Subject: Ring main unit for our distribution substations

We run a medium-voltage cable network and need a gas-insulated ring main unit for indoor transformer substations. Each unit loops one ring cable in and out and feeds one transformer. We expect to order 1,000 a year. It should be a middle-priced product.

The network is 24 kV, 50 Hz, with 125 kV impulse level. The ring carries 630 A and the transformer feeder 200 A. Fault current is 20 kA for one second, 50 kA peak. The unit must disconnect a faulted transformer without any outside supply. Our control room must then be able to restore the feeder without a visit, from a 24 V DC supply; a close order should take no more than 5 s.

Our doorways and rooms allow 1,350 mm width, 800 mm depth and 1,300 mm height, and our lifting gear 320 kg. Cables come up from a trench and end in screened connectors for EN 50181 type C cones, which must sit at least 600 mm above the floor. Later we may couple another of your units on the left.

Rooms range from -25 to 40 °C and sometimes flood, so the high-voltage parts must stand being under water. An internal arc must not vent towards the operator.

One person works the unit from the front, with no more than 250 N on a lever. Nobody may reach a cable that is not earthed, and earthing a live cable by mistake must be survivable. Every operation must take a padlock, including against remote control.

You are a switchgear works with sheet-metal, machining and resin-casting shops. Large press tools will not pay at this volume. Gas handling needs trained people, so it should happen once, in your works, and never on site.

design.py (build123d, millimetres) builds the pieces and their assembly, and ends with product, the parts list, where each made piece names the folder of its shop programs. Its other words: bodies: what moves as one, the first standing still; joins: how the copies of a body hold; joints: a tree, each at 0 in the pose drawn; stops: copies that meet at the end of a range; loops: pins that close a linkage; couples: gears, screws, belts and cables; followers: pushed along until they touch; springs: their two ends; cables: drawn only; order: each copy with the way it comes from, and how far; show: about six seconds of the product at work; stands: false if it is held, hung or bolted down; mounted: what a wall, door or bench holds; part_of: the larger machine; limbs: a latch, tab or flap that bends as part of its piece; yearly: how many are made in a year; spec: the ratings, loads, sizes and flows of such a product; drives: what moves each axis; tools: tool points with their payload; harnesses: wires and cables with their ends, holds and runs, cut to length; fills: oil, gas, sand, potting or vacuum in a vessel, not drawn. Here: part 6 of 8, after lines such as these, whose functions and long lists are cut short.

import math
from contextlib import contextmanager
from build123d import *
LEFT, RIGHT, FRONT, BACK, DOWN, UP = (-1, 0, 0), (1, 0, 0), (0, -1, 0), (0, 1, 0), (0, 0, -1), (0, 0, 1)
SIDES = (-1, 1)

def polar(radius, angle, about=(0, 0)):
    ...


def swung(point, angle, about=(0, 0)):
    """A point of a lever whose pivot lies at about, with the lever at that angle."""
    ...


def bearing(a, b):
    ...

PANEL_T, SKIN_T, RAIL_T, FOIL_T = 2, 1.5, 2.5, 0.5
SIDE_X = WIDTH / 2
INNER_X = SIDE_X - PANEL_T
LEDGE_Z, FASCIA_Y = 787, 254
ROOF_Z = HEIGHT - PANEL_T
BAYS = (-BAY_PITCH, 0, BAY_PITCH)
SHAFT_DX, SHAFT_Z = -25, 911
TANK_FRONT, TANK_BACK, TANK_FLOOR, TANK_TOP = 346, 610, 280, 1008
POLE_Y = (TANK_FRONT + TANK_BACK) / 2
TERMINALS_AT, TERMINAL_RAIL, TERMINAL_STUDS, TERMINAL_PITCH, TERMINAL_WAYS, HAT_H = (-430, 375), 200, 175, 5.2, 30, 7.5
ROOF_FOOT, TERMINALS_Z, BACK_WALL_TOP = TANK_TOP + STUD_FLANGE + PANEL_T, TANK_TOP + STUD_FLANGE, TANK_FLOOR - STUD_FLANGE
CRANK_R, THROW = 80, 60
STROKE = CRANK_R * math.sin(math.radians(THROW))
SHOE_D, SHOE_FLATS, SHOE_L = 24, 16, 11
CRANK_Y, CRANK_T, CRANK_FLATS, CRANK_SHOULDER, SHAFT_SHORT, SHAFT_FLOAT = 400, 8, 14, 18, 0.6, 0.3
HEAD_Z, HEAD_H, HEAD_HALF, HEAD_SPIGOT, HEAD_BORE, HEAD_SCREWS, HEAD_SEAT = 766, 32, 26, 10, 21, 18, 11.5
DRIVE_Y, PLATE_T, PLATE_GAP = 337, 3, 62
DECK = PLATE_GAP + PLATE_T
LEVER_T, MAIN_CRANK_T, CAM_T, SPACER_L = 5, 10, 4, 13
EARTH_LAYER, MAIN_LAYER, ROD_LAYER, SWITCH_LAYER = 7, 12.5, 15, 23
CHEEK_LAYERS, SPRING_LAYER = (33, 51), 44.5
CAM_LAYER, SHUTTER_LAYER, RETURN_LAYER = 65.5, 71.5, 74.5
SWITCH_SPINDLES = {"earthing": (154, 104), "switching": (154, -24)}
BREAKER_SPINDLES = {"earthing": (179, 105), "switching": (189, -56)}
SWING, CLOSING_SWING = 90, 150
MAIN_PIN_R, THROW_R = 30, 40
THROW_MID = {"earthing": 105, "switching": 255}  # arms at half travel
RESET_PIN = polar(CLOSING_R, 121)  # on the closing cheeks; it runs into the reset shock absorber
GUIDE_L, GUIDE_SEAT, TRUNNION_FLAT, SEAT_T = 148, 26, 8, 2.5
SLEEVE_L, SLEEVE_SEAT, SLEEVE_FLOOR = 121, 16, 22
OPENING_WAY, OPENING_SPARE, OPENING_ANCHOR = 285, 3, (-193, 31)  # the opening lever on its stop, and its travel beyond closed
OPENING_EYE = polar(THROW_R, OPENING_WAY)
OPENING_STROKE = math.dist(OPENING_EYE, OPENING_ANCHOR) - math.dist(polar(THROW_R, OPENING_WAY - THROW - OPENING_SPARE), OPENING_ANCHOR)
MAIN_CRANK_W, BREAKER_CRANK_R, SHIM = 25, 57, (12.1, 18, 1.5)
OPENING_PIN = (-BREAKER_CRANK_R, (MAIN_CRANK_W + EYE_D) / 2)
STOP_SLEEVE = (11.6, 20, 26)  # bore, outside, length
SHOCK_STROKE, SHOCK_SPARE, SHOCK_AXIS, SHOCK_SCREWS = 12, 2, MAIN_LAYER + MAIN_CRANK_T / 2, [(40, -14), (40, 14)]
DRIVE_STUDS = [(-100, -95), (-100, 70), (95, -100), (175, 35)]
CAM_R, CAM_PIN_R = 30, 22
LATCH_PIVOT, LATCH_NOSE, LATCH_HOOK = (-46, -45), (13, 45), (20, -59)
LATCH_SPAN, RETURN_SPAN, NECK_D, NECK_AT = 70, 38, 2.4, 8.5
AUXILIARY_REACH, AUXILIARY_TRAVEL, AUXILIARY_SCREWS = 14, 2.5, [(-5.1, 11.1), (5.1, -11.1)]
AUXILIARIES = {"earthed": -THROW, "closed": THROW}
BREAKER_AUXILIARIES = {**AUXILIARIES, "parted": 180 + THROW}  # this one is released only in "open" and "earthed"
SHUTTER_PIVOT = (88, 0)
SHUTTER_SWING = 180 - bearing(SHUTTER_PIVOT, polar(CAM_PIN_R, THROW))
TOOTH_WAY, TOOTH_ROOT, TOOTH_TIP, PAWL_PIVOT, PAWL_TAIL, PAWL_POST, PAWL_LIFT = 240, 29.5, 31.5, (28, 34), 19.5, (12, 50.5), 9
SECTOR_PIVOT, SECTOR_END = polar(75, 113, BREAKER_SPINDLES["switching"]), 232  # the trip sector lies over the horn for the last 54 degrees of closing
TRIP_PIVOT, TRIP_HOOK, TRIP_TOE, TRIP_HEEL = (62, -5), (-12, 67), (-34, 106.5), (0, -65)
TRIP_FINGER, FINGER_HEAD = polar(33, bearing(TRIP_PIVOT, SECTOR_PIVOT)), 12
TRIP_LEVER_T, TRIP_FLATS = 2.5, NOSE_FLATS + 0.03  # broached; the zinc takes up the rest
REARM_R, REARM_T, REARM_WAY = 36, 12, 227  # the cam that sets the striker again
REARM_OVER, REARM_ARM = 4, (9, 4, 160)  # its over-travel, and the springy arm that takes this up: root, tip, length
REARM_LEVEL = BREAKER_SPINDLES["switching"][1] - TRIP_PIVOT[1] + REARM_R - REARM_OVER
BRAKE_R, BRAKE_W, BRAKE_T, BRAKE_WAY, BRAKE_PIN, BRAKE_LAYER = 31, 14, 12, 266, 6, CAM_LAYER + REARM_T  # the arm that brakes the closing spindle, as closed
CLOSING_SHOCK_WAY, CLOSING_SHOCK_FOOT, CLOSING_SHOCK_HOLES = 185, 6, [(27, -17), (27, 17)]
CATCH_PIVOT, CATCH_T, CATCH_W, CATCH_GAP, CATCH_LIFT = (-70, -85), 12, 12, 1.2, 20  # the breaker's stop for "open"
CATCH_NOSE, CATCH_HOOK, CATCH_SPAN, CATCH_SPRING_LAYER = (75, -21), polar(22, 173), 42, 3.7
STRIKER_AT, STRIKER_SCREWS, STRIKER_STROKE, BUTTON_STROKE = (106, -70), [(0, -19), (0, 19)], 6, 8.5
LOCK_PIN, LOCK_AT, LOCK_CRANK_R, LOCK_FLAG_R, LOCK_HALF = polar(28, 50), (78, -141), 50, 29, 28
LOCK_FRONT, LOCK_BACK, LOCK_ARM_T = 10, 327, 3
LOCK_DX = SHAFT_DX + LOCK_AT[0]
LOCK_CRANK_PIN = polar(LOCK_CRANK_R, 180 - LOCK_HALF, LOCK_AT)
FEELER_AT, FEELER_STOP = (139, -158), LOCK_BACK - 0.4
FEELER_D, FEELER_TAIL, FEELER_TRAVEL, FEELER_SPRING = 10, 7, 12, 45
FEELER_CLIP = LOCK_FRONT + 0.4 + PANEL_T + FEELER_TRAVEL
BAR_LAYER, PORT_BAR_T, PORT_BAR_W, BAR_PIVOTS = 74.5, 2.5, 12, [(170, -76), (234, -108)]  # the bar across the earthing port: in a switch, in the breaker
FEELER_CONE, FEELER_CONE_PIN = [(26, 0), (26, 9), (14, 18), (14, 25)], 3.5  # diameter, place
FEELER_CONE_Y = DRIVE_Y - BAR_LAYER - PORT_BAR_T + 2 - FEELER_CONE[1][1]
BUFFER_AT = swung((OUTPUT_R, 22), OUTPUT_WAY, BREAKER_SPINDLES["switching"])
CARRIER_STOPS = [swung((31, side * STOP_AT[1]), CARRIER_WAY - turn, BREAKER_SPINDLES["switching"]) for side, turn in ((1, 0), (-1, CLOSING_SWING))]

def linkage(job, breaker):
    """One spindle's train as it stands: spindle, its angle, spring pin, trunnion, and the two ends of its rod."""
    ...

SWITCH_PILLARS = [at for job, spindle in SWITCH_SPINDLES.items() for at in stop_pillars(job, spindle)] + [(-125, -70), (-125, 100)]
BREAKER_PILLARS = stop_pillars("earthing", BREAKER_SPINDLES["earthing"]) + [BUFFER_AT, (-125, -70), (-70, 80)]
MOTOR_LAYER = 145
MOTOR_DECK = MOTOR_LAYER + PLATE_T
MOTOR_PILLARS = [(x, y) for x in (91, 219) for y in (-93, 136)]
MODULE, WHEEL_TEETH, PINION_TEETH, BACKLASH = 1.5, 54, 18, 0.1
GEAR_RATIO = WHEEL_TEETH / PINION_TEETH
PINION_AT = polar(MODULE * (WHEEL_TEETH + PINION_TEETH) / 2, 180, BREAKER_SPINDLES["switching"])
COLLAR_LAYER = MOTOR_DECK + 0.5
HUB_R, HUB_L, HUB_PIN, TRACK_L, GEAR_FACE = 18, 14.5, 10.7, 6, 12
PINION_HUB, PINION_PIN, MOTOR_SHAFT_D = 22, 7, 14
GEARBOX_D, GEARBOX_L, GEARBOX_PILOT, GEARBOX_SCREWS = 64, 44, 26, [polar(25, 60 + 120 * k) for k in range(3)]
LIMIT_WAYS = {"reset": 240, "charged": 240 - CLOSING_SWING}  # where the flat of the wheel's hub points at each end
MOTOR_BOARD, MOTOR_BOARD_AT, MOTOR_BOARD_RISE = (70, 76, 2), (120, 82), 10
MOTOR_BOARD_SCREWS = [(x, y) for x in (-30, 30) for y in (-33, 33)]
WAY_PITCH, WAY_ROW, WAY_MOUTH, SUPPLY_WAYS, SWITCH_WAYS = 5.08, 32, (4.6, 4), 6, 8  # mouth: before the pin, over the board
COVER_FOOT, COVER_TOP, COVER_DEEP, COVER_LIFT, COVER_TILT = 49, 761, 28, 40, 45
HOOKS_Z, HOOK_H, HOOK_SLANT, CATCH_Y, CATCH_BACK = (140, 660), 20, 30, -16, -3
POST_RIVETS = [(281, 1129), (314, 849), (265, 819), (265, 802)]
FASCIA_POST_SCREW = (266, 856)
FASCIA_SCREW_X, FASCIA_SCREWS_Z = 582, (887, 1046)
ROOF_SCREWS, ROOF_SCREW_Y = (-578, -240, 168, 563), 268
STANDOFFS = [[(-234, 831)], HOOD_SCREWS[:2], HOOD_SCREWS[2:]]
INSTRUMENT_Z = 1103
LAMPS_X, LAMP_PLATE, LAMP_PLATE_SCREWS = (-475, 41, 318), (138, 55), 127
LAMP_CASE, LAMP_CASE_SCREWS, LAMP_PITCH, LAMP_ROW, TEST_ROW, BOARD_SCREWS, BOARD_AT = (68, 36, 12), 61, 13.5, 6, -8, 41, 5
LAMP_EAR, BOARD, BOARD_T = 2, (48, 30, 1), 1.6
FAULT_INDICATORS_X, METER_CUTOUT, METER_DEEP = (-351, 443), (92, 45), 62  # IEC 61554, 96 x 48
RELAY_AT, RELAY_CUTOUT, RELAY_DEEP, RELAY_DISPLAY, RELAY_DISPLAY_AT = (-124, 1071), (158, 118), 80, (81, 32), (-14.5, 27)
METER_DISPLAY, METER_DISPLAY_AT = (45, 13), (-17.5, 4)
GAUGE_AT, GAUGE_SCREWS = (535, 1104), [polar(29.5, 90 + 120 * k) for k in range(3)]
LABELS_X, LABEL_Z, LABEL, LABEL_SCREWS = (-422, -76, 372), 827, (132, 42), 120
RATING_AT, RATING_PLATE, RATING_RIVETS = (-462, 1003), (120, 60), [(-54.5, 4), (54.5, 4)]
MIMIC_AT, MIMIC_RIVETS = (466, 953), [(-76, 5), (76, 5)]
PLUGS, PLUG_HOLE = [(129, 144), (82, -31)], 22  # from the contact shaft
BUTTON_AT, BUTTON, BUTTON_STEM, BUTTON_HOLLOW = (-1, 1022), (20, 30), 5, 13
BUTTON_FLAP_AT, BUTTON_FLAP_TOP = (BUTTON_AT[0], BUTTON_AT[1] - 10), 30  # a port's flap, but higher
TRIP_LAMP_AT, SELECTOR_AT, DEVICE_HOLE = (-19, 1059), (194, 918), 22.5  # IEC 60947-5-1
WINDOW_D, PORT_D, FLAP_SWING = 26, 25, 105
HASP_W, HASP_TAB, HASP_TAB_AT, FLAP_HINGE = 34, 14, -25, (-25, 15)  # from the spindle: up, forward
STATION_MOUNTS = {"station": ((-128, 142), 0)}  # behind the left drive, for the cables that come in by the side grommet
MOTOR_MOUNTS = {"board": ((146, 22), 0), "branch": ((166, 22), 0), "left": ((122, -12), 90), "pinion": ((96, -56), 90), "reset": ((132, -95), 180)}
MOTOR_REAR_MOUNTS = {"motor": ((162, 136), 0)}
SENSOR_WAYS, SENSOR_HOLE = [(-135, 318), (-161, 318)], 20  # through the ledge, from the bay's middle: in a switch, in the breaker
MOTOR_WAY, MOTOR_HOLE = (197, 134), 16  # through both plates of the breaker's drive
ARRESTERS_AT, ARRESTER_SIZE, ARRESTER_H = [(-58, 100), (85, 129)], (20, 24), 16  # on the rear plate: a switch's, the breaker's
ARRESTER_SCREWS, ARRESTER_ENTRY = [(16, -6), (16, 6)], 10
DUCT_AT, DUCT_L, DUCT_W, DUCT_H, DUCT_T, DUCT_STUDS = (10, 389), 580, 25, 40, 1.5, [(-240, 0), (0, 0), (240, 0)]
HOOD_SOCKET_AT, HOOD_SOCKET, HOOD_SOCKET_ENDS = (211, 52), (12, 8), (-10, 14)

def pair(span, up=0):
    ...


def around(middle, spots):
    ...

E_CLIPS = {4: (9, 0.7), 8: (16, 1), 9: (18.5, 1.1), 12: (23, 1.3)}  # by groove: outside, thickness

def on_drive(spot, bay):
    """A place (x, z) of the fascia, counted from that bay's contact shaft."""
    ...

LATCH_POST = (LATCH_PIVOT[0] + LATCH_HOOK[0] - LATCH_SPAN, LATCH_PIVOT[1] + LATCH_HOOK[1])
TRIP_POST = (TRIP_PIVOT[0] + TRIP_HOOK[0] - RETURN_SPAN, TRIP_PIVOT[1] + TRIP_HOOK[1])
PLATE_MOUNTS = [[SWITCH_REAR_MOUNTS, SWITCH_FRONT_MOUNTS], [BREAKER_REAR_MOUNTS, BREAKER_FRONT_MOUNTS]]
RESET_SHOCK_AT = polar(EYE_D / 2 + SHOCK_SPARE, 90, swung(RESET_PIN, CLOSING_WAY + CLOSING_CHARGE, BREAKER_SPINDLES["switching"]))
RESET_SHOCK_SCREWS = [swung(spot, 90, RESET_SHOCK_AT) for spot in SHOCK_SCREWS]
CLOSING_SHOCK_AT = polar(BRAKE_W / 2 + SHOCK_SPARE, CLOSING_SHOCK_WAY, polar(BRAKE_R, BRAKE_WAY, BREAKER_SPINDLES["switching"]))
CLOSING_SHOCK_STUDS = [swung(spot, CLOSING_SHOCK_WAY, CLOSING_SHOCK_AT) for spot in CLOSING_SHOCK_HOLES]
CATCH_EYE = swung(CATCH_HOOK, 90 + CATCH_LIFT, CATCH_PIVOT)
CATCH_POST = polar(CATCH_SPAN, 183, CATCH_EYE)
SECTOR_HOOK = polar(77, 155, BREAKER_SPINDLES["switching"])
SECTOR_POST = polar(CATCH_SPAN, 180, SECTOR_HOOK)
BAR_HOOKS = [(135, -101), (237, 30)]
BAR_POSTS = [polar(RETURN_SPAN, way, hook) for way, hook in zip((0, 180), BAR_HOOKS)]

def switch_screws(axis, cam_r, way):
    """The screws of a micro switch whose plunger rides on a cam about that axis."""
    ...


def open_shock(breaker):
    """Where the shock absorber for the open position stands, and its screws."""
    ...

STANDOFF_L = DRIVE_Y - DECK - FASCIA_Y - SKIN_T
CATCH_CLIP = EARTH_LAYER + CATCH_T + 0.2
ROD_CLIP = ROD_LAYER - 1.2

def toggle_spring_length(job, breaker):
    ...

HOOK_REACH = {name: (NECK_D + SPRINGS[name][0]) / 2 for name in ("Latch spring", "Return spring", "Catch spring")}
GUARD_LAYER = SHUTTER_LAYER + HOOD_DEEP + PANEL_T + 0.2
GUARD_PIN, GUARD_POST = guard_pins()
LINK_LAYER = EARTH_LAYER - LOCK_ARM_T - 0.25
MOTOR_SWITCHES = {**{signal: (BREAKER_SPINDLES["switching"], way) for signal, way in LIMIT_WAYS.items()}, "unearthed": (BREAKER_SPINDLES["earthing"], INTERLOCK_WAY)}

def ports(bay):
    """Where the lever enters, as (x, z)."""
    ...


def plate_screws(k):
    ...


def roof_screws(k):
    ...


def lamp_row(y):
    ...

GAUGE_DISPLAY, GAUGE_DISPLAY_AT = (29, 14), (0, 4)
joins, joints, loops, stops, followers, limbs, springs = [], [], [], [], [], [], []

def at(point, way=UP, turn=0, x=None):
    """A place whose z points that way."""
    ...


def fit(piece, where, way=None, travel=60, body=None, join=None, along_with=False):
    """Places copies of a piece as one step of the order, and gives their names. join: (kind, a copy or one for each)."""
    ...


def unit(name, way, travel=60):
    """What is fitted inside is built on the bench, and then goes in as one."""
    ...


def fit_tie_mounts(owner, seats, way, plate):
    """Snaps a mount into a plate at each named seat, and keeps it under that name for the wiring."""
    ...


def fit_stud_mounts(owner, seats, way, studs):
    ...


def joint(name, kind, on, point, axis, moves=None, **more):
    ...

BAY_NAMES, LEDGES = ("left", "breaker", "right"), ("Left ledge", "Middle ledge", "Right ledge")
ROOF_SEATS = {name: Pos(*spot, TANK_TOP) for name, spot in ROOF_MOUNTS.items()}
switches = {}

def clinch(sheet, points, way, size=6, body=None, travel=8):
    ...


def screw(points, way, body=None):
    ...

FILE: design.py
def build_drive(k):
    """One three-position drive with its ledge and interlocks; it hands back the step that fits its port bar, once all drives stand. Angles count anticlockwise as seen from the front."""
    bay, name, breaker = BAYS[k], BAY_NAMES[k], k == 1
    kind, shaft, lock = "Breaker" if breaker else "Switch", f"{name} shaft", f"{name} cover lock"
    pillars = BREAKER_PILLARS if breaker else SWITCH_PILLARS

    def point(spot, layer):
        return (bay + SHAFT_DX + spot[0], DRIVE_Y - layer, SHAFT_Z + spot[1])

    def on(spot, layer, turn=0):
        return at(point(spot, layer), FRONT, turn)

    def toward(angle):
        return (math.cos(math.radians(angle)), 0, math.sin(math.radians(angle)))

    def lying(spot, layer, angle):
        """z along that angle in the drive's plane, y along the shafts."""
        return at(point(spot, layer), toward(angle), x=toward(angle + 90))

    def clip(groove, spot, layer, side, body=None):
        return fit(f"E-clip {groove}", on(spot, layer, side + 180), toward(side), groove + 8, body)

    def hinge(title, carrier, spot, layer, **more):
        joint(title, "hinge", carrier, point(spot, layer), FRONT, **more)

    def pin(a, b, spot, layer, **more):
        loops.append({"between": [a, b], "at": point(spot, layer), "axis": FRONT, **more})

    def return_spring(piece, post, hook, body, carrier="frame", layer=RETURN_LAYER, side=FRONT):
        way = bearing(post, hook)
        start, end = polar(-HOOK_REACH[piece], way, post), polar(HOOK_REACH[piece], way, hook)
        copy = fit(piece, lying(start, layer, way), side, 20, carrier)
        springs.append({"copy": copy, "from": [carrier, point(start, layer)], "to": [body, point(end, layer)]})

    def shock_absorber(title, cam, spot, angle, deck, face, out, way, case="Shock absorber"):
        """It stands on a face of a plate, with its tappet so far out."""
        layer = deck + (SHOCK_AXIS if face == FRONT else -SHOCK_AXIS)
        fit(case, at(point(spot, deck), face, x=toward(angle)), way)
        tappet = fit("Shock absorber tappet", lying(polar(-out, angle, spot), layer, angle), body=title, along_with=True)
        joint(title, "slide", "frame", point(polar(15, angle, spot), layer), toward(angle), range=[out - SHOCK_STROKE, out])
        followers.append({"joint": title, "between": [tappet, cam], "toward": -1})

    def tie_mounts(plate, mounts, layer, face=FRONT):
        fit_tie_mounts(name, {title: at(point(spot, layer), face, x=toward(way)) for title, (spot, way) in mounts.items()}, face, plate)

    def bushed_rod(job, way):
        train, rod = linkage(job, breaker), f"{name} {job} rod"
        with unit(rod, way):
            bar = fit(f"{kind} {job} rod", on(train["throw"], ROD_LAYER, bearing(train["throw"], train["crank"])), body=rod)
            fit("Rod bush", [on(train[end], ROD_LAYER) for end in ("throw", "crank")], FRONT, body=rod, join=("press", bar))

    def micro_switch(signal, cam, axis, cam_r, way, deck, held):
        plunger, pressed, middle = f"{name} {signal} signal", AUXILIARY_TRAVEL * held, polar(cam_r + AUXILIARY_REACH, way, axis)
        switches[name, signal] = fit("Auxiliary switch", on(middle, deck, way), FRONT)
        copy = fit("Auxiliary switch plunger", on(polar(cam_r - AUXILIARY_TRAVEL + pressed, way, axis), deck + 0.5, way), body=plunger, along_with=True)
        fit("Pan screw M3x10", [on(spot, deck + 6) for spot in switch_screws(axis, cam_r, way)], FRONT)
        joint(plunger, "slide", "frame", point(polar(cam_r + 5, way, axis), deck + 2.5), toward(way), range=[-pressed, AUXILIARY_TRAVEL - pressed])
        followers.append({"joint": plunger, "between": [copy, cam], "toward": -1})

    def port_bar():
        body, pivot, hook = f"{name} port bar", BAR_PIVOTS[breaker], BAR_HOOKS[breaker]
        way, spring_way = ([[0, -7.5, 0], [86, 0, 27]], [[0, -15, 0], [60, 0, 0]]) if breaker else ([[0, -5.3, 0], [0, 0, 48]], [])
        bar = fit(f"{kind} port bar", on((0, 0), BAR_LAYER), [*way, [0, -130, 0]], body=body)
        fit("Neck pin 4x12", at(point(hook, PLATE_GAP + 2 * NECK_AT), BACK), FRONT, 130, body, ("press", bar))
        clip(8, pivot, BAR_LAYER + PORT_BAR_T + 0.2, 70 if breaker else 135)
        return_spring("Return spring", BAR_POSTS[breaker], hook, body, layer=PLATE_GAP + NECK_AT, side=[[0, 0, -12], [-16 if breaker else 16, 0, 0], *spring_way, [0, -130, 0]])
        hinge(body, "frame", pivot, BAR_LAYER + 1, range=[0, 4.5])
        followers.append({"joint": body, "between": [bar, cone], "toward": 1})

    def motor_drive():
        """The motor winds the closing spindle past dead centre, either way; the flat on the wheel's hub then stops it."""
        motor, board_layer = "breaker motor", MOTOR_LAYER + MOTOR_BOARD_RISE
        pinion_way = 180 / PINION_TEETH - GEAR_RATIO * (linkage("switching", True)["angle"] - 180)
        board_screws = around(MOTOR_BOARD_AT, MOTOR_BOARD_SCREWS)
        fit("Motor pillar", [on(spot, DECK) for spot in MOTOR_PILLARS], FRONT)
        with unit("motor unit", FRONT, 110):
            plate = fit("Motor plate", on((0, 0), MOTOR_LAYER))
            fit("Board standoff", [on(spot, MOTOR_LAYER) for spot in board_screws], BACK, join=("press", plate))
            tie_mounts(plate, MOTOR_MOUNTS, MOTOR_DECK)
            tie_mounts(plate, MOTOR_REAR_MOUNTS, MOTOR_LAYER, BACK)
            fit("Hood socket", at(point(HOOD_SOCKET_AT, MOTOR_LAYER), BACK), BACK, join=("snap", plate))
            fit("Gearmotor case", on(PINION_AT, MOTOR_LAYER), BACK)
            output = fit("Gearmotor shaft", on(PINION_AT, MOTOR_LAYER, pinion_way), body=motor, along_with=True)
            fit("Motor screw with thread lock", [on(spot, MOTOR_DECK) for spot in around(PINION_AT, GEARBOX_SCREWS)], FRONT)
            fit("Motor pinion", on(PINION_AT, COLLAR_LAYER, pinion_way), FRONT, body=motor)
            fit("Pinion spring pin", lying(polar(-PINION_HUB / 2, pinion_way, PINION_AT), COLLAR_LAYER + PINION_PIN, pinion_way), toward(pinion_way + 180), 30, motor, ("press", output))
            for signal, (axis, way) in MOTOR_SWITCHES.items():
                micro_switch(signal, "Motor wheel-1" if signal in LIMIT_WAYS else "Interlock cam-1", axis, HUB_R, way, MOTOR_DECK, signal != "reset")
        fit("Flange screw", [on(spot, MOTOR_DECK) for spot in MOTOR_PILLARS], FRONT)
        for piece, (job, axis) in zip(("Interlock cam", "Motor wheel"), BREAKER_SPINDLES.items()):
            way, body = linkage(job, True)["angle"], f"breaker {job} spindle"
            hub = fit(piece, on(axis, COLLAR_LAYER, way), FRONT, body=body)
            fit("Hub spring pin", lying(polar(-HUB_R, way, axis), COLLAR_LAYER + HUB_PIN, way), [[64 * part for part in toward(way % 180)], [0, -40, 0]], body=body, join=("press", hub))
        with unit("motor board", FRONT):
            board = fit("Motor board", on(MOTOR_BOARD_AT, board_layer))
            for piece, way in (("Supply terminal block", 90), ("Switch terminal block", 270)):
                fit(piece, on(polar(WAY_ROW, way, MOTOR_BOARD_AT), board_layer + BOARD_T, way + 90), FRONT, join=("solder", board))
        fit("Pan screw M3x5", [on(spot, board_layer + BOARD_T) for spot in board_screws], FRONT)
        hinge(motor, "frame", PINION_AT, MOTOR_LAYER - 10)

    flipped = MAIN_LAYER * 2 + MAIN_CRANK_T  # a throw pin that points forward
    tied = {f"{name} earthing play": 0, f"{name} switching play": 0, **({"breaker trip": 0, "breaker opening lever": -THROW} if breaker else {})}
    closed = {f"{name} earthing play": 0, f"{name} switching play": 0, "breaker opening lever": -THROW, "breaker switching spindle": -CLOSING_SWING}
    axes, anchors = ([linkage(job, breaker)[part] for job in SWITCH_SPINDLES] for part in ("spindle", "trunnion"))
    anchors += [OPENING_ANCHOR] * breaker

    with unit(f"{name} rear plate", FRONT, 120):
        rear = fit(f"{kind} rear plate", on((0, 0), -PLATE_T))
        fit("Pivot bush", [on(spot, -PLATE_T) for spot in axes + anchors], BACK, join=("press", rear))
        tie_mounts(rear, PLATE_MOUNTS[breaker][0], 0)
        if k == 0:
            tie_mounts(rear, STATION_MOUNTS, -PLATE_T, BACK)
        face = BACK if breaker else FRONT
        arrester = at(point(ARRESTERS_AT[breaker], -PLATE_T * breaker), face)
        fit("Screen arrester", arrester, face)
        fit("Pan screw M4x6", [arrester * Pos(*spot, 3) for spot in ARRESTER_SCREWS], face)
        if breaker:
            fit("Plate grommet", at(point(MOTOR_WAY, -PLATE_T), BACK), BACK, join=("snap", rear))
            carrier_stops = fit("Stop pin", [on(spot, -PLATE_T) for spot in CARRIER_STOPS], FRONT, join=("weld", rear))
            fit("Sector pivot", on(SECTOR_PIVOT, 0), FRONT, join=("weld", rear))
            fit("Catch pivot", on(CATCH_PIVOT, 0), FRONT, join=("press", rear))
            fit("Neck pin 4x12", [on(spot, CATCH_SPRING_LAYER - NECK_AT) for spot in (CATCH_POST, SECTOR_POST)], FRONT, join=("press", rear))
            with unit("open catch", FRONT, 100):
                catch = fit("Open catch", on(CATCH_PIVOT, EARTH_LAYER, 90 + CATCH_LIFT), body="open catch")
                fit("Neck pin 4x12", at(point(CATCH_EYE, CATCH_SPRING_LAYER + NECK_AT), BACK), BACK, body="open catch", join=("press", catch))
            clip(12, CATCH_PIVOT, CATCH_CLIP, 180)
            return_spring("Catch spring", CATCH_POST, CATCH_EYE, "open catch", layer=CATCH_SPRING_LAYER, side=[[0, 0, -11], [0, -80, 0]])
        posts = fit("Pillar", [on(spot, 0) for spot in pillars], FRONT)
        spot, shock_screws = open_shock(breaker)
        shock_absorber(f"{name} open damper", "Breaker crank-1" if breaker else f"Main crank-{k // 2 + 1}", spot, 180, 0, FRONT, SHOCK_STROKE, FRONT)
        fit("Button screw M6x10", [at(point(spot, -PLATE_T), BACK) for spot in pillars + shock_screws], BACK)
        sleeves = [fit("Stop sleeve", on(pillars[n], SPRING_LAYER - STOP_SLEEVE[2] / 2), FRONT, join=("press", posts[n])) for n in ((0,) if breaker else (0, 2))]
        if breaker:
            buffer = fit("Buffer", on(BUFFER_AT, 0), FRONT, 80, join=("press", posts[2]))
    fit("Nut M8", [on(spot, 0) for spot in DRIVE_STUDS], FRONT, 100)

    # Ledge with the cover lock
    link, link_way, finger_layer = f"{name} lock link", bearing(LOCK_PIN, LOCK_CRANK_PIN), DRIVE_Y - LOCK_FRONT
    feeler, feeler_seat = f"{name} cover feeler", DRIVE_Y - FEELER_STOP + PANEL_T
    with unit(f"{name} ledge", FRONT, 360):
        ledge = fit(LEDGES[k], Pos(bay, 0, LEDGE_Z))
        bracket = fit("Lock bracket", Pos(bay + LOCK_DX, 0, LEDGE_Z - PANEL_T), DOWN, join=("weld", ledge))  # spot welds
        fit("Wire grommet", Pos(bay, 0, LEDGE_Z) * Pos(*SENSOR_WAYS[breaker], 0), UP, join=("snap", ledge))
        fit("Lock rod", on(LOCK_AT, DRIVE_Y - LOCK_BACK, 180 - LOCK_HALF), BACK, 340, lock)
        fit("Lock finger", on(LOCK_AT, finger_layer, 270 - 2 * LOCK_HALF), [[0, -6.5, 0], [0, 0, -60]], body=lock)
        clip(9, LOCK_AT, finger_layer + LOCK_ARM_T, 304, lock)
        with unit(f"{name} lock crank", [[0, 3.2, 0], [0, 0, -80]]):
            crank = fit("Lock crank", on(LOCK_AT, EARTH_LAYER, 180 - LOCK_HALF), body=lock)
            fit("Link pin", on(LOCK_CRANK_PIN, 0), FRONT, body=lock, join=("press", crank))
        screw([point(LOCK_AT, EARTH_LAYER)], BACK, lock)
        fit("Lock link", on(LOCK_PIN, LINK_LAYER, link_way), [[0, 5.5, 0], [0, 0, 30]], body=link)
        clip(4, LOCK_CRANK_PIN, LINK_LAYER - 0.95, 90, lock)
        cone = fit("Feeler cone", at(point(FEELER_AT, DRIVE_Y - FEELER_CONE_Y), BACK), DOWN, body=feeler)
        with unit(feeler, FRONT, 350):
            stem = fit("Cover feeler", at(point(FEELER_AT, DRIVE_Y - CATCH_BACK), BACK), body=feeler)
            coil = fit("Feeler spring", on(FEELER_AT, feeler_seat), BACK)
        fit("Cone spring pin", lying(polar(FEELER_CONE[0][0] / 2, 0, FEELER_AT), DRIVE_Y - FEELER_CONE_Y - FEELER_CONE_PIN, 180), RIGHT, 30, feeler, ("press", cone))
        collar = clip(8, FEELER_AT, DRIVE_Y - FEELER_CLIP - E_CLIPS[8][1], 270, feeler)
    springs.append({"copy": coil, "from": ["frame", point(FEELER_AT, feeler_seat)], "to": [feeler, point(FEELER_AT, feeler_seat + FEELER_SPRING)]})
    joint(feeler, "slide", "frame", point(FEELER_AT, feeler_seat), BACK, range=[-FEELER_TRAVEL, 0], after={f"{name} cover.slide": COVER_LIFT},
          holds_by=[stem, f"{kind} cover catch-{k // 2 + 1}"])
    stops.append({"joint": feeler, "at": -FEELER_TRAVEL, "between": [collar, bracket]})

    if breaker:
        hinge("open catch", "frame", CATCH_PIVOT, MAIN_LAYER, range=[-CATCH_LIFT, 0])
        followers.append({"joint": "open catch", "between": [catch, "Breaker throw plate-1", "Breaker crank-1"], "toward": -1})
        with unit("trip sector", FRONT, 100):
            sector = fit("Trip sector", on((0, 0), EARTH_LAYER), body="trip sector")
            fit("Neck pin 4x12", at(point(SECTOR_HOOK, CATCH_SPRING_LAYER + NECK_AT), BACK), BACK, body="trip sector", join=("press", sector))
        return_spring("Catch spring", SECTOR_POST, SECTOR_HOOK, "trip sector", layer=CATCH_SPRING_LAYER, side=[[0, 0, -11], [-25, 0, 0], [0, -80, 0]])
        clip(8, SECTOR_PIVOT, EARTH_LAYER + LEVER_T + 0.2, 90)
        hinge("trip sector", "frame", SECTOR_PIVOT, EARTH_LAYER + 2, range=[0, 3])

    for job in ("earthing", "switching"):
        train, closing = linkage(job, breaker), breaker and job == "switching"
        spindle, throw, rod, guide, trunnion = (f"{name} {job} {part}" for part in ("spindle", "throw plate", "rod", "guide", "trunnion"))
        axis, angle, strut = train["spindle"], train["angle"], bearing(train["pin"], train["trunnion"])
        driver = "breaker output crank" if closing else spindle
        if job == "earthing":
            with unit(throw, FRONT, 100):
                plate = fit("Breaker throw plate" if breaker else "Earthing throw plate", on((0, 0), EARTH_LAYER, THROW_MID[job] + THROW), body=throw)
                fit("Throw pin", at(point(train["throw"], flipped), BACK), FRONT, body=throw, join=("press", plate))
                fit("Link pin", on(LOCK_PIN, 0), BACK, body=throw, join=("press", plate))
                bushed_rod(job, FRONT)
                clip(8, train["throw"], ROD_LAYER + LEVER_T + 0.2, 180, throw)
            clip(4, LOCK_PIN, LINK_LAYER - 0.95, 60, throw)
            with unit(f"{name} main crank", FRONT, 100):
                crank = fit("Breaker crank" if breaker else "Main crank", on((0, 0), MAIN_LAYER, 180 + THROW), body=shaft)
                fit("Main pin", on(polar(MAIN_PIN_R, 180 + THROW), EARTH_LAYER + 0.5), FRONT, body=shaft, join=("press", crank))
        with unit(spindle, FRONT, 100):
            fit("Long spindle" if breaker else "Spindle", on(axis, 0, angle), body=spindle)
            cheek = "Closing cheek" if closing else f"{job.capitalize()} cheek"
            fit(cheek, on(axis, CHEEK_LAYERS[1], angle), BACK, 80, spindle)
            fit("Spacer", on(axis, CHEEK_LAYERS[0] + LEVER_T), BACK, 80, spindle)
            fit("Toggle pin", on(train["pin"], CHEEK_LAYERS[0]), BACK, 80, spindle)
            if closing:
                reset_pin = fit("Toggle pin", on(swung(RESET_PIN, angle, axis), CHEEK_LAYERS[0]), BACK, 80, spindle)
            else:
                fit("Crank pin", on(train["crank"], 0), BACK, 80, spindle)
            length = toggle_spring_length(job, breaker)
            seats = [polar(GUIDE_SEAT + run, strut, train["pin"]) for run in (0, length)]
            with unit(f"{name} {job} strut", BACK, 80):
                guided = fit("Spring guide", lying(train["pin"], SPRING_LAYER, strut), body=guide)
                toggle = fit("Closing spring" if closing else "Switching spring" if job == "switching" else "Toggle spring", lying(seats[0], SPRING_LAYER, strut), toward(strut), 130)
                fit("Spring seat washer", lying(seats[1], SPRING_LAYER, strut), toward(strut), 40, trunnion)
                fit("Trunnion", on(train["trunnion"], 0, strut + 180), toward(strut), 40, trunnion)
            springs.append({"copy": toggle, "from": [guide, point(seats[0], SPRING_LAYER)], "to": [trunnion, point(seats[1], SPRING_LAYER)]})
            stopped = fit(cheek, on(axis, CHEEK_LAYERS[0], angle), BACK, 80, spindle)
            fit("Circlip 20", on(axis, CHEEK_LAYERS[0] - 1.2, angle + 180), BACK, 60, spindle)
            if closing:
                pawl, pivot, post = "breaker pawl", swung(PAWL_PIVOT, TOOTH_WAY, axis), swung(PAWL_POST, TOOTH_WAY, axis)
                with unit(driver, BACK):
                    output = fit("Output crank", on(axis, EARTH_LAYER, TOOTH_WAY), body=driver)
                    hub = fit("Output hub", on(axis, EARTH_LAYER), FRONT, body=driver, join=("press", output))
                    fit("Output bush", on(axis, EARTH_LAYER), FRONT, body=driver, join=("press", hub))
                    fit("Throw pin", at(point(train["crank"], flipped), BACK), FRONT, body=driver, join=("press", output))
                    bushed_rod(job, FRONT)
                    clip(8, train["crank"], ROD_LAYER + LEVER_T + 0.2, 0, driver)
                with unit("pawl carrier", BACK):
                    stopped = fit("Pawl carrier", on(axis, 0.5, TOOTH_WAY), body=spindle)
                    fit("Pawl spring post", on(post, 0, TOOTH_WAY), FRONT, body=spindle, join=("press", stopped))
                    ends, layer = [swung((x, PAWL_POST[1]), TOOTH_WAY, axis) for x in (PAWL_POST[0] + 2, PAWL_PIVOT[0] - 2.5)], EARTH_LAYER + LEVER_T / 2
                    coil = fit("Pawl spring", lying(ends[0], layer, TOOTH_WAY), toward(TOOTH_WAY), 20, spindle)
                    fit("Trip pawl", on(pivot, EARTH_LAYER, TOOTH_WAY), toward(TOOTH_WAY), 20, pawl)
                    fit("Pawl pin", on(pivot, 0), FRONT, body=spindle, join=("press", stopped))
                springs.append({"copy": coil, "from": [spindle, point(ends[0], layer)], "to": [pawl, point(ends[1], layer)]})
            elif job == "switching":
                bushed_rod(job, BACK)
                clip(8, train["crank"], ROD_CLIP, 270, spindle)
        if job == "earthing":
            clip(8, train["crank"], ROD_CLIP, 270, spindle)
        else:
            with unit(throw, FRONT, 100):
                plate = fit("Switching throw plate", on((0, 0), SWITCH_LAYER, THROW_MID[job] + THROW), body=throw)
                fit("Throw pin", on(train["throw"], 0), BACK, body=throw, join=("press", plate))
            clip(8, train["throw"], ROD_CLIP, 300, throw)
            clip(12, (0, 0), SWITCH_LAYER + LEVER_T + 0.2, 90, shaft)

        swing = [0, SWING] if job == "earthing" else [-(CLOSING_SWING if closing else SWING), 0]
        play = f"{name} {job} play"
        others = {key: value for key, value in tied.items() if key != play}
        if job == "earthing":
            hinge(shaft, "frame", (0, 0), DRIVE_Y - TANK_FRONT, range=[-2 * THROW, 0], after=tied, holds_by=[f"Latch-{k + 1}", f"Detent cam-{k + 1}"])
            hinge(play, shaft, (0, 0), EARTH_LAYER + 2, moves=throw, range=[-THROW, 0], after={shaft: 0, **others})
        else:
            hinge(play, shaft, (0, 0), SWITCH_LAYER + 2, moves=throw, range=[0, THROW], after={shaft: -THROW, **others})
        ends = carrier_stops if closing else [sleeves[1], posts[3]] if job == "switching" else [sleeves[0], posts[1]]
        hinge(spindle, "frame", axis, PLATE_GAP, range=swing, after=tied, holds_by=[toggle, guided])  # past centre, the spring holds it on either stop
        stops.extend({"joint": spindle, "at": value, "between": [stopped, stop]} for value, stop in zip(swing[::-1], ends))
        if closing:
            hinge("breaker trip", spindle, axis, EARTH_LAYER + 2, moves=driver, range=[0, CLOSING_SWING], holds_by=["Trip pawl-1", output],
                  after={**closed, "trip button": BUTTON_STROKE})
            hinge(pawl, spindle, pivot, EARTH_LAYER + 2, range=[0, PAWL_LIFT])
        hinge(rod, driver, train["crank"], ROD_LAYER + 2)
        pin(rod, throw, train["throw"], ROD_LAYER + 2)
        hinge(guide, spindle, train["pin"], SPRING_LAYER)
        radius, drawn = math.dist(axis, train["pin"]), math.dist(train["pin"], train["trunnion"])
        shortest, longest = math.dist(axis, train["trunnion"]) - radius, max(math.dist(polar(radius, angle + end, axis), train["trunnion"]) for end in swing)
        joint(trunnion, "slide", guide, point(train["trunnion"], SPRING_LAYER), toward(strut), range=[shortest - drawn - 0.5, longest - drawn + 0.5], after=tied)
        pin(trunnion, "frame", train["trunnion"], PLATE_GAP)

    if breaker:
        opener, guide, sleeve, trip = "breaker opening lever", "breaker opening guide", "breaker opening sleeve", "trip lever"
        strut, finger_way = bearing(OPENING_EYE, OPENING_ANCHOR), bearing((0, 0), TRIP_FINGER)
        seats = [polar(GUIDE_SEAT, strut, OPENING_EYE), polar(-SLEEVE_SEAT, strut, OPENING_ANCHOR)]
        fit("Shim ring", on((0, 0), CHEEK_LAYERS[0] - SHIM[2]), FRONT, body=opener)
        fit("Opening cheek", on((0, 0), CHEEK_LAYERS[0]), FRONT, body=opener)
        fit("Toggle pin", on(OPENING_EYE, CHEEK_LAYERS[0]), FRONT, body=opener)
        pusher = fit("Opening pin", on(OPENING_PIN, 0), FRONT, 80, opener)
        with unit("opening strut", FRONT, 80):
            fit("Spring guide", lying(OPENING_EYE, SPRING_LAYER, strut), body=guide)
            coil = fit("Opening spring", lying(seats[0], SPRING_LAYER, strut), toward(strut), 130, guide)
            tail = fit("Spring sleeve", lying(OPENING_ANCHOR, SPRING_LAYER, strut + 180), toward(strut), 130, sleeve)
            fit("Trunnion", on(OPENING_ANCHOR, 0, strut + 180), toward(strut), 40, sleeve, ("press", tail))
        fit("Opening cheek", on((0, 0), CHEEK_LAYERS[1]), FRONT, body=opener)
        fit("Opening collar", on((0, 0), 0), FRONT, body=opener)
        springs.append({"copy": coil, "from": [guide, point(seats[0], SPRING_LAYER)], "to": [sleeve, point(seats[1], SPRING_LAYER)]})
        swing = [-THROW - OPENING_SPARE, 0]
        hinge(opener, "frame", (0, 0), SPRING_LAYER, range=swing, holds_by=[coil, tail])
        stops.extend({"joint": opener, "at": value, "between": [pusher, "Breaker front plate-1"]} for value in swing)
        hinge(guide, opener, OPENING_EYE, SPRING_LAYER)
        joint(sleeve, "slide", guide, point(polar(GUIDE_L - 20, strut, OPENING_EYE), SPRING_LAYER), toward(strut), range=[-OPENING_STROKE - 0.5, 0.5])
        pin(sleeve, "frame", OPENING_ANCHOR, PLATE_GAP)
        with unit("trip shaft", FRONT, 100):
            fit("Trip shaft", on(TRIP_PIVOT, 0, finger_way), body=trip)
            fit("Trip finger", on(TRIP_PIVOT, EARTH_LAYER, finger_way), BACK, body=trip)
            clip(9, TRIP_PIVOT, EARTH_LAYER - 1.1, 90, trip)

    with unit(f"{name} front plate", FRONT, 150):
        front = fit(f"{kind} front plate", on((0, 0), PLATE_GAP))
        fit("Spindle bush", [on(spot, PLATE_GAP) for spot in axes], BACK, join=("press", front))
        fit("Pivot bush", [on(spot, PLATE_GAP) for spot in anchors], BACK, join=("press", front))
        fit("Latch pivot", on(LATCH_PIVOT, 0), FRONT, join=("press", front))
        fit("Neck pin 4x16", [on(spot, PLATE_GAP) for spot in [LATCH_POST] + [TRIP_POST] * breaker], FRONT, join=("press", front))
        fit("Bar pivot", on(BAR_PIVOTS[breaker], 0), FRONT, join=("press", front))
        fit("Neck pin 4x12", on(BAR_POSTS[breaker], PLATE_GAP), FRONT, join=("press", front))
        fit("Long pivot" if breaker else "Shutter pivot", on(SHUTTER_PIVOT, 0), FRONT, join=None if breaker else ("press", front))
        standoffs = [on_drive(spot, bay) for spot in STANDOFFS[k]]
        fit("Press stud M6x10", [on(spot, PLATE_GAP) for spot in standoffs + MOTOR_PILLARS * breaker], BACK, join=("press", front))
        fit("Fascia standoff", [on(spot, DECK) for spot in standoffs], FRONT)
        tie_mounts(front, PLATE_MOUNTS[breaker][1], DECK)
        if breaker:
            fit("Plate grommet", on(MOTOR_WAY, DECK), FRONT, join=("snap", front))
            fit("Button screw M6x10", at(point(SHUTTER_PIVOT, PLATE_GAP), BACK), BACK)
            fit("Press stud M6x16", [on(spot, PLATE_GAP) for spot in CLOSING_SHOCK_STUDS], BACK, join=("press", front))
    fit("Button screw M6x10", [on(spot, DECK) for spot in pillars], FRONT)

    if breaker:  # on the reset stroke the closing spring has no load but this shock absorber
        shock_absorber("breaker reset damper", reset_pin, RESET_SHOCK_AT, 90, PLATE_GAP, BACK, SHOCK_SPARE, [[0, 0, 8], [60, 0, 0], [0, -100, 0]])
        fit("Button screw M6x10", [on(spot, DECK) for spot in RESET_SHOCK_SCREWS], FRONT)
        rearm = fit("Rearming cam", on(axis, CAM_LAYER, angle), FRONT, 130, spindle)
        fit("Hub spring pin", lying(polar(-HUB_R, angle, axis), CAM_LAYER + REARM_T / 2, angle), [[-40 * part for part in toward(angle)], [0, -130, 0]], body=spindle, join=("press", rearm))
        brake = fit("Brake arm", on(axis, BRAKE_LAYER, angle), FRONT, 130, spindle)
        fit("Brake spring pin", lying(polar(-HUB_R, angle + 90, axis), BRAKE_LAYER + BRAKE_T / 2, angle + 90), [[40 * part for part in toward(angle - 90)], [0, -130, 0]], body=spindle, join=("press", brake))

    latch, shutter = f"{name} latch", f"{name} shutter"
    with unit(f"{name} detent cam", FRONT):
        cam = fit("Detent cam", on((0, 0), CAM_LAYER, THROW), body=shaft)
        fit("Cam pin", on(polar(CAM_PIN_R, THROW), CAM_LAYER), FRONT, body=shaft, join=("press", cam))
    clip(9, (0, 0), CAM_LAYER + CAM_T, 150, shaft)
    with unit(latch, FRONT):
        lever = fit("Latch", on(LATCH_PIVOT, CAM_LAYER), body=latch)
        fit("Neck pin 4x12", on(around(LATCH_PIVOT, [LATCH_HOOK])[0], CAM_LAYER + 0.5), FRONT, body=latch, join=("press", lever))
    clip(8, LATCH_PIVOT, CAM_LAYER + CAM_T + 0.2, 180)
    return_spring("Latch spring", LATCH_POST, around(LATCH_PIVOT, [LATCH_HOOK])[0], latch)
    hinge(latch, "frame", LATCH_PIVOT, CAM_LAYER + 2, range=[0, 4])
    followers.append({"joint": latch, "between": [lever, cam], "toward": -1})
    for signal, way in (BREAKER_AUXILIARIES if breaker else AUXILIARIES).items():
        micro_switch(signal, cam, (0, 0), CAM_R, way, DECK, signal == "closed")

    if breaker:
        hook, button = around(TRIP_PIVOT, [TRIP_HOOK])[0], on_drive(BUTTON_AT, bay)
        stem, cap = (button[0], button[1] + BUTTON_STEM), DECK + STANDOFF_L + BUTTON_HOLLOW
        with unit(trip, FRONT):
            lever = fit("Trip lever", on(TRIP_PIVOT, CAM_LAYER), body=trip)
            fit("Neck pin 4x12", on(hook, CAM_LAYER + 0.5), FRONT, body=trip, join=("press", lever))
        clip(9, TRIP_PIVOT, CAM_LAYER + TRIP_LEVER_T, 270, trip)
        return_spring("Return spring", TRIP_POST, hook, trip)
        fit("Trip striker case", on(STRIKER_AT, DECK), FRONT)
        plunger = fit("Trip striker plunger", on(STRIKER_AT, DECK), body="trip striker", along_with=True)
        fit("Pan screw M4x6", [on(spot, DECK + 3) for spot in around(STRIKER_AT, STRIKER_SCREWS)], FRONT)
        shock_absorber("breaker closing damper", brake, CLOSING_SHOCK_AT, CLOSING_SHOCK_WAY, DECK, FRONT, SHOCK_STROKE, FRONT, "Closing absorber")
        fit("Nut M6", [on(spot, DECK + CLOSING_SHOCK_FOOT) for spot in CLOSING_SHOCK_STUDS], FRONT)
        coil = fit("Button spring", on(stem, DECK), FRONT)
        knob = fit("Trip button", on(button, DECK + STANDOFF_L), FRONT, body="trip button")
        springs.append({"copy": coil, "from": ["frame", point(stem, DECK)], "to": ["trip button", point(stem, cap)]})
        joint("trip button", "slide", "frame", point(stem, DECK), BACK, range=[0, BUTTON_STROKE], after=closed)
        joint("trip striker", "slide", "frame", point((STRIKER_AT[0] - 15, STRIKER_AT[1]), DECK + 4), LEFT, range=[0, STRIKER_STROKE], after=closed)
        hinge(trip, "frame", TRIP_PIVOT, PLATE_GAP, range=[-5.5, 0], after=closed)
        root, _, reach = REARM_ARM
        limbs.append({"name": "rearming arm", "of": lever, "box": [[12, REARM_LEVEL - 1, -1], [reach + 1, REARM_LEVEL + root + 1, TRIP_LEVER_T + 1]],
                      "at": point((TRIP_PIVOT[0] + 12, TRIP_PIVOT[1] + REARM_LEVEL + root / 2), CAM_LAYER + TRIP_LEVER_T / 2), "axis": FRONT, "range": [0, 2.1]})
        followers.append({"joint": trip, "between": [lever, knob, plunger], "toward": 1})
        followers.append({"joint": "rearming arm", "between": ["rearming arm", rearm], "toward": -1})
        followers.append({"joint": "trip sector", "between": [sector, "Trip finger-1"], "toward": -1})
        followers.append({"joint": pawl, "between": ["Trip pawl-1", output, sector], "toward": -1})
        motor_drive()

    with unit(shutter, FRONT, 130):
        blades = fit(f"{kind} shutter", on(SHUTTER_PIVOT, SHUTTER_LAYER, -SHUTTER_SWING), body=shutter)
        fit("Position flag", on(SHUTTER_PIVOT, SHUTTER_LAYER + PANEL_T, -SHUTTER_SWING), FRONT, body=shutter, join=("stake", blades))
        if breaker:
            guard, face = "closing guard", GUARD_LAYER + PANEL_T
            hook, post = (swung(spot, -SHUTTER_SWING, SHUTTER_PIVOT) for spot in (GUARD_PIN, GUARD_POST))
            fit("Neck pin 4x12", at(point(post, face), BACK), BACK, body=shutter, join=("press", blades))
            with unit(guard, FRONT):
                blade = fit("Closing guard", on(SHUTTER_PIVOT, GUARD_LAYER, -SHUTTER_SWING), body=guard)
                stop = fit("Neck pin 4x12", at(point(hook, face), BACK), BACK, body=guard, join=("press", blade))
            return_spring("Return spring", post, hook, guard, shutter, face - NECK_AT, BACK)
            hinge(guard, shutter, SHUTTER_PIVOT, GUARD_LAYER + 1, range=[-9, 0])
            followers.append({"joint": guard, "between": [stop, blades], "toward": 1})
    clip(8, SHUTTER_PIVOT, (GUARD_LAYER if breaker else SHUTTER_LAYER) + PANEL_T + 0.2, 90)
    hinge(shutter, "frame", SHUTTER_PIVOT, SHUTTER_LAYER + 1)
    pin(shutter, shaft, polar(CAM_PIN_R, THROW), SHUTTER_LAYER + 1, type="slot", along=toward(-SHUTTER_SWING))
    joint(f"{name} contacts", "slide", "frame", (bay, POLE_Y, HEAD_Z + HEAD_H / 2), UP, range=[-2 * STROKE, 0], after=tied)
    shoe, shoe_layer = f"{name} shoe", DRIVE_Y - CRANK_Y - SHOE_L / 2
    joint(shoe, "slide", f"{name} contacts", point(polar(CRANK_R, THROW), shoe_layer), RIGHT, range=[0, CRANK_R - polar(CRANK_R, THROW)[0]], after=tied)
    pin(shoe, shaft, polar(CRANK_R, THROW), shoe_layer)
    hinge(lock, "frame", LOCK_AT, DRIVE_Y - LOCK_BACK + 1)
    hinge(link, lock, LOCK_CRANK_PIN, EARTH_LAYER - 1)
    pin(link, f"{name} earthing throw plate", LOCK_PIN, EARTH_LAYER - 1)
    return port_bar


def fit_terminals_and_duct():
    rail = fit("Terminal rail", Pos(*TERMINALS_AT, TERMINALS_Z), UP)
    fit("Nut M6", [Pos(*spot, TERMINALS_Z + 1) for spot in around(TERMINALS_AT, pair(TERMINAL_STUDS))], UP)
    fit("Terminal strip", Pos(*TERMINALS_AT, TERMINALS_Z), UP, join=("snap", rail))
    fit_stud_mounts("tank", ROOF_SEATS, UP, [f"Weld pin 3x10-{n}" for n in (1, 2)])
    fit("Wiring duct", Pos(*DUCT_AT, TERMINALS_Z), UP)
    fit("Cap nut M6", [Pos(*spot, TERMINALS_Z + DUCT_T) for spot in around(DUCT_AT, DUCT_STUDS)], UP)


def fit_fascia_posts():
    for side, hand in zip(SIDES, ("Left", "Right")):
        out = (side, 0, 0)
        with unit(f"{hand.lower()} fascia post", FRONT, 100):
            post = fit(f"{hand} fascia post", Pos(side * INNER_X, 0, 0))
            clinch(post, [(side * FASCIA_SCREW_X, FASCIA_Y + SKIN_T + PANEL_T, z) for z in FASCIA_SCREWS_Z], BACK)
            clinch(post, [(side * (INNER_X - PANEL_T), *FASCIA_POST_SCREW)], (-side, 0, 0))
        screw([(side * SIDE_X, *FASCIA_POST_SCREW)], out)
        fit("Post rivet", [at((side * SIDE_X, *spot), out) for spot in POST_RIVETS], out)


def facing(spot, proud=0, y=FASCIA_Y):
    return at((spot[0], y - proud, spot[1]), FRONT)


def fit_flap(flap, piece, spot, y):
    x, z = spot
    hinge = (x, y - FLAP_HINGE[1], z + FLAP_HINGE[0])
    with unit(flap, FRONT):
        hasp = fit("Hasp", facing(spot, 0, y))
        fit(piece, facing(spot, 0, y), UP, body=flap)
        fit("Hasp pin", at((x - HASP_W / 2, *hinge[1:]), RIGHT), LEFT, 40, join=("press", hasp))
    fit("Hasp pin", at((x - HASP_W / 2, y + SKIN_T + 1.5, z + HASP_TAB_AT), RIGHT), LEFT, 36, join=("press", hasp))
    joint(flap, "hinge", "frame", hinge, RIGHT, range=[0, FLAP_SWING], holds_by="hand")


def fit_flaps(k, y):
    for job, spot in zip(SWITCH_SPINDLES, ports(BAYS[k])):
        fit_flap(f"{BAY_NAMES[k]} {job} flap", "Socket flap", spot, y)


def fit_fascia(k):
    bay, lamps = BAYS[k], (LAMPS_X[k], INSTRUMENT_Z)
    with unit(f"{BAY_NAMES[k]} fascia", FRONT, 130):
        fascia = fit(f"{('Left', 'Middle', 'Right')[k]} fascia", Pos(0, FASCIA_Y, 0))
        snaps = ("snap", fascia)
        clinch(fascia, [(x, FASCIA_Y + SKIN_T, z) for x, z in plate_screws(k)], BACK, 4)
        clinch(fascia, [(x, ROOF_SCREW_Y, ROOF_Z - SKIN_T) for x in roof_screws(k)], DOWN)
        with unit(f"{BAY_NAMES[k]} voltage indicator", FRONT):
            case = fit("Lamp case", facing(lamps, SKIN_T))
            with unit(f"{BAY_NAMES[k]} lamp board", BACK):
                board = fit("Lamp board", facing(lamps, SKIN_T + BOARD_AT))
                for piece, row in (("Lamp LED", LAMP_ROW), ("Test socket", TEST_ROW)):
                    fit(piece, [facing(spot, SKIN_T + BOARD_AT + BOARD_T) for spot in around(lamps, lamp_row(row))], FRONT, join=("solder", board))
            fit("Board screw", [at((x, FASCIA_Y - SKIN_T - BOARD_AT, z), BACK) for x, z in around(lamps, pair(BOARD_SCREWS, TEST_ROW))], BACK)
            fit("Socket seal", facing((lamps[0], lamps[1] + TEST_ROW), SKIN_T + LAMP_CASE[2]), FRONT, join=("press", case))
            fit("Lamp plate", facing(lamps), BACK)
            fit("Pan screw M3x5", [facing(spot, SKIN_T + LAMP_EAR) for spot in around(lamps, pair(LAMP_CASE_SCREWS))], FRONT)
        fit("Label plate", facing((LABELS_X[k], LABEL_Z)), FRONT)
        fit("Pan screw M4x6", [facing(spot, SKIN_T) for spot in plate_screws(k)], FRONT)
        if bay:
            meter = (FAULT_INDICATORS_X[k // 2], INSTRUMENT_Z)
            fit_flaps(k, FASCIA_Y)
            fit("Blanking plug", [facing(spot) for spot in around((bay + SHAFT_DX, SHAFT_Z), PLUGS)], FRONT, join=snaps)
            fit("Fault indicator", facing(meter), FRONT, 80, join=snaps)
            fit("Fault indicator display", facing(around(meter, [METER_DISPLAY_AT])[0], 14), along_with=True)
        if k == 0:
            fit("Rating plate", facing(RATING_AT), FRONT)
            fit("Plate rivet", [facing(spot, FOIL_T) for spot in around(RATING_AT, RATING_RIVETS)], FRONT)
        if k == 1:
            fit("Protection relay", facing(RELAY_AT), FRONT, 100, join=snaps)
            fit("Protection relay display", facing(around(RELAY_AT, [RELAY_DISPLAY_AT])[0], 4), along_with=True)
            fit_flap("trip button flap", "Button flap", BUTTON_FLAP_AT, FASCIA_Y)
            fit("Trip lamp", facing(TRIP_LAMP_AT), FRONT)
            fit("Device nut", facing(TRIP_LAMP_AT, -SKIN_T - 4), BACK)
        if k == 2:
            fit("Diagram strip", facing(MIMIC_AT), FRONT)
            fit("Plate rivet", [facing(spot, FOIL_T) for spot in around(MIMIC_AT, MIMIC_RIVETS)], FRONT)
            fit("Density gauge", facing(GAUGE_AT), FRONT)
            fit("Density gauge dial", facing(GAUGE_AT, 8), along_with=True)
            fit("Density gauge display", facing(around(GAUGE_AT, [GAUGE_DISPLAY_AT])[0], 8), along_with=True)
            fit("Pan screw M3x5", [facing(spot, 2) for spot in around(GAUGE_AT, GAUGE_SCREWS)], FRONT)
    if bay:
        screw([(math.copysign(FASCIA_SCREW_X, bay), FASCIA_Y, z) for z in FASCIA_SCREWS_Z], FRONT)
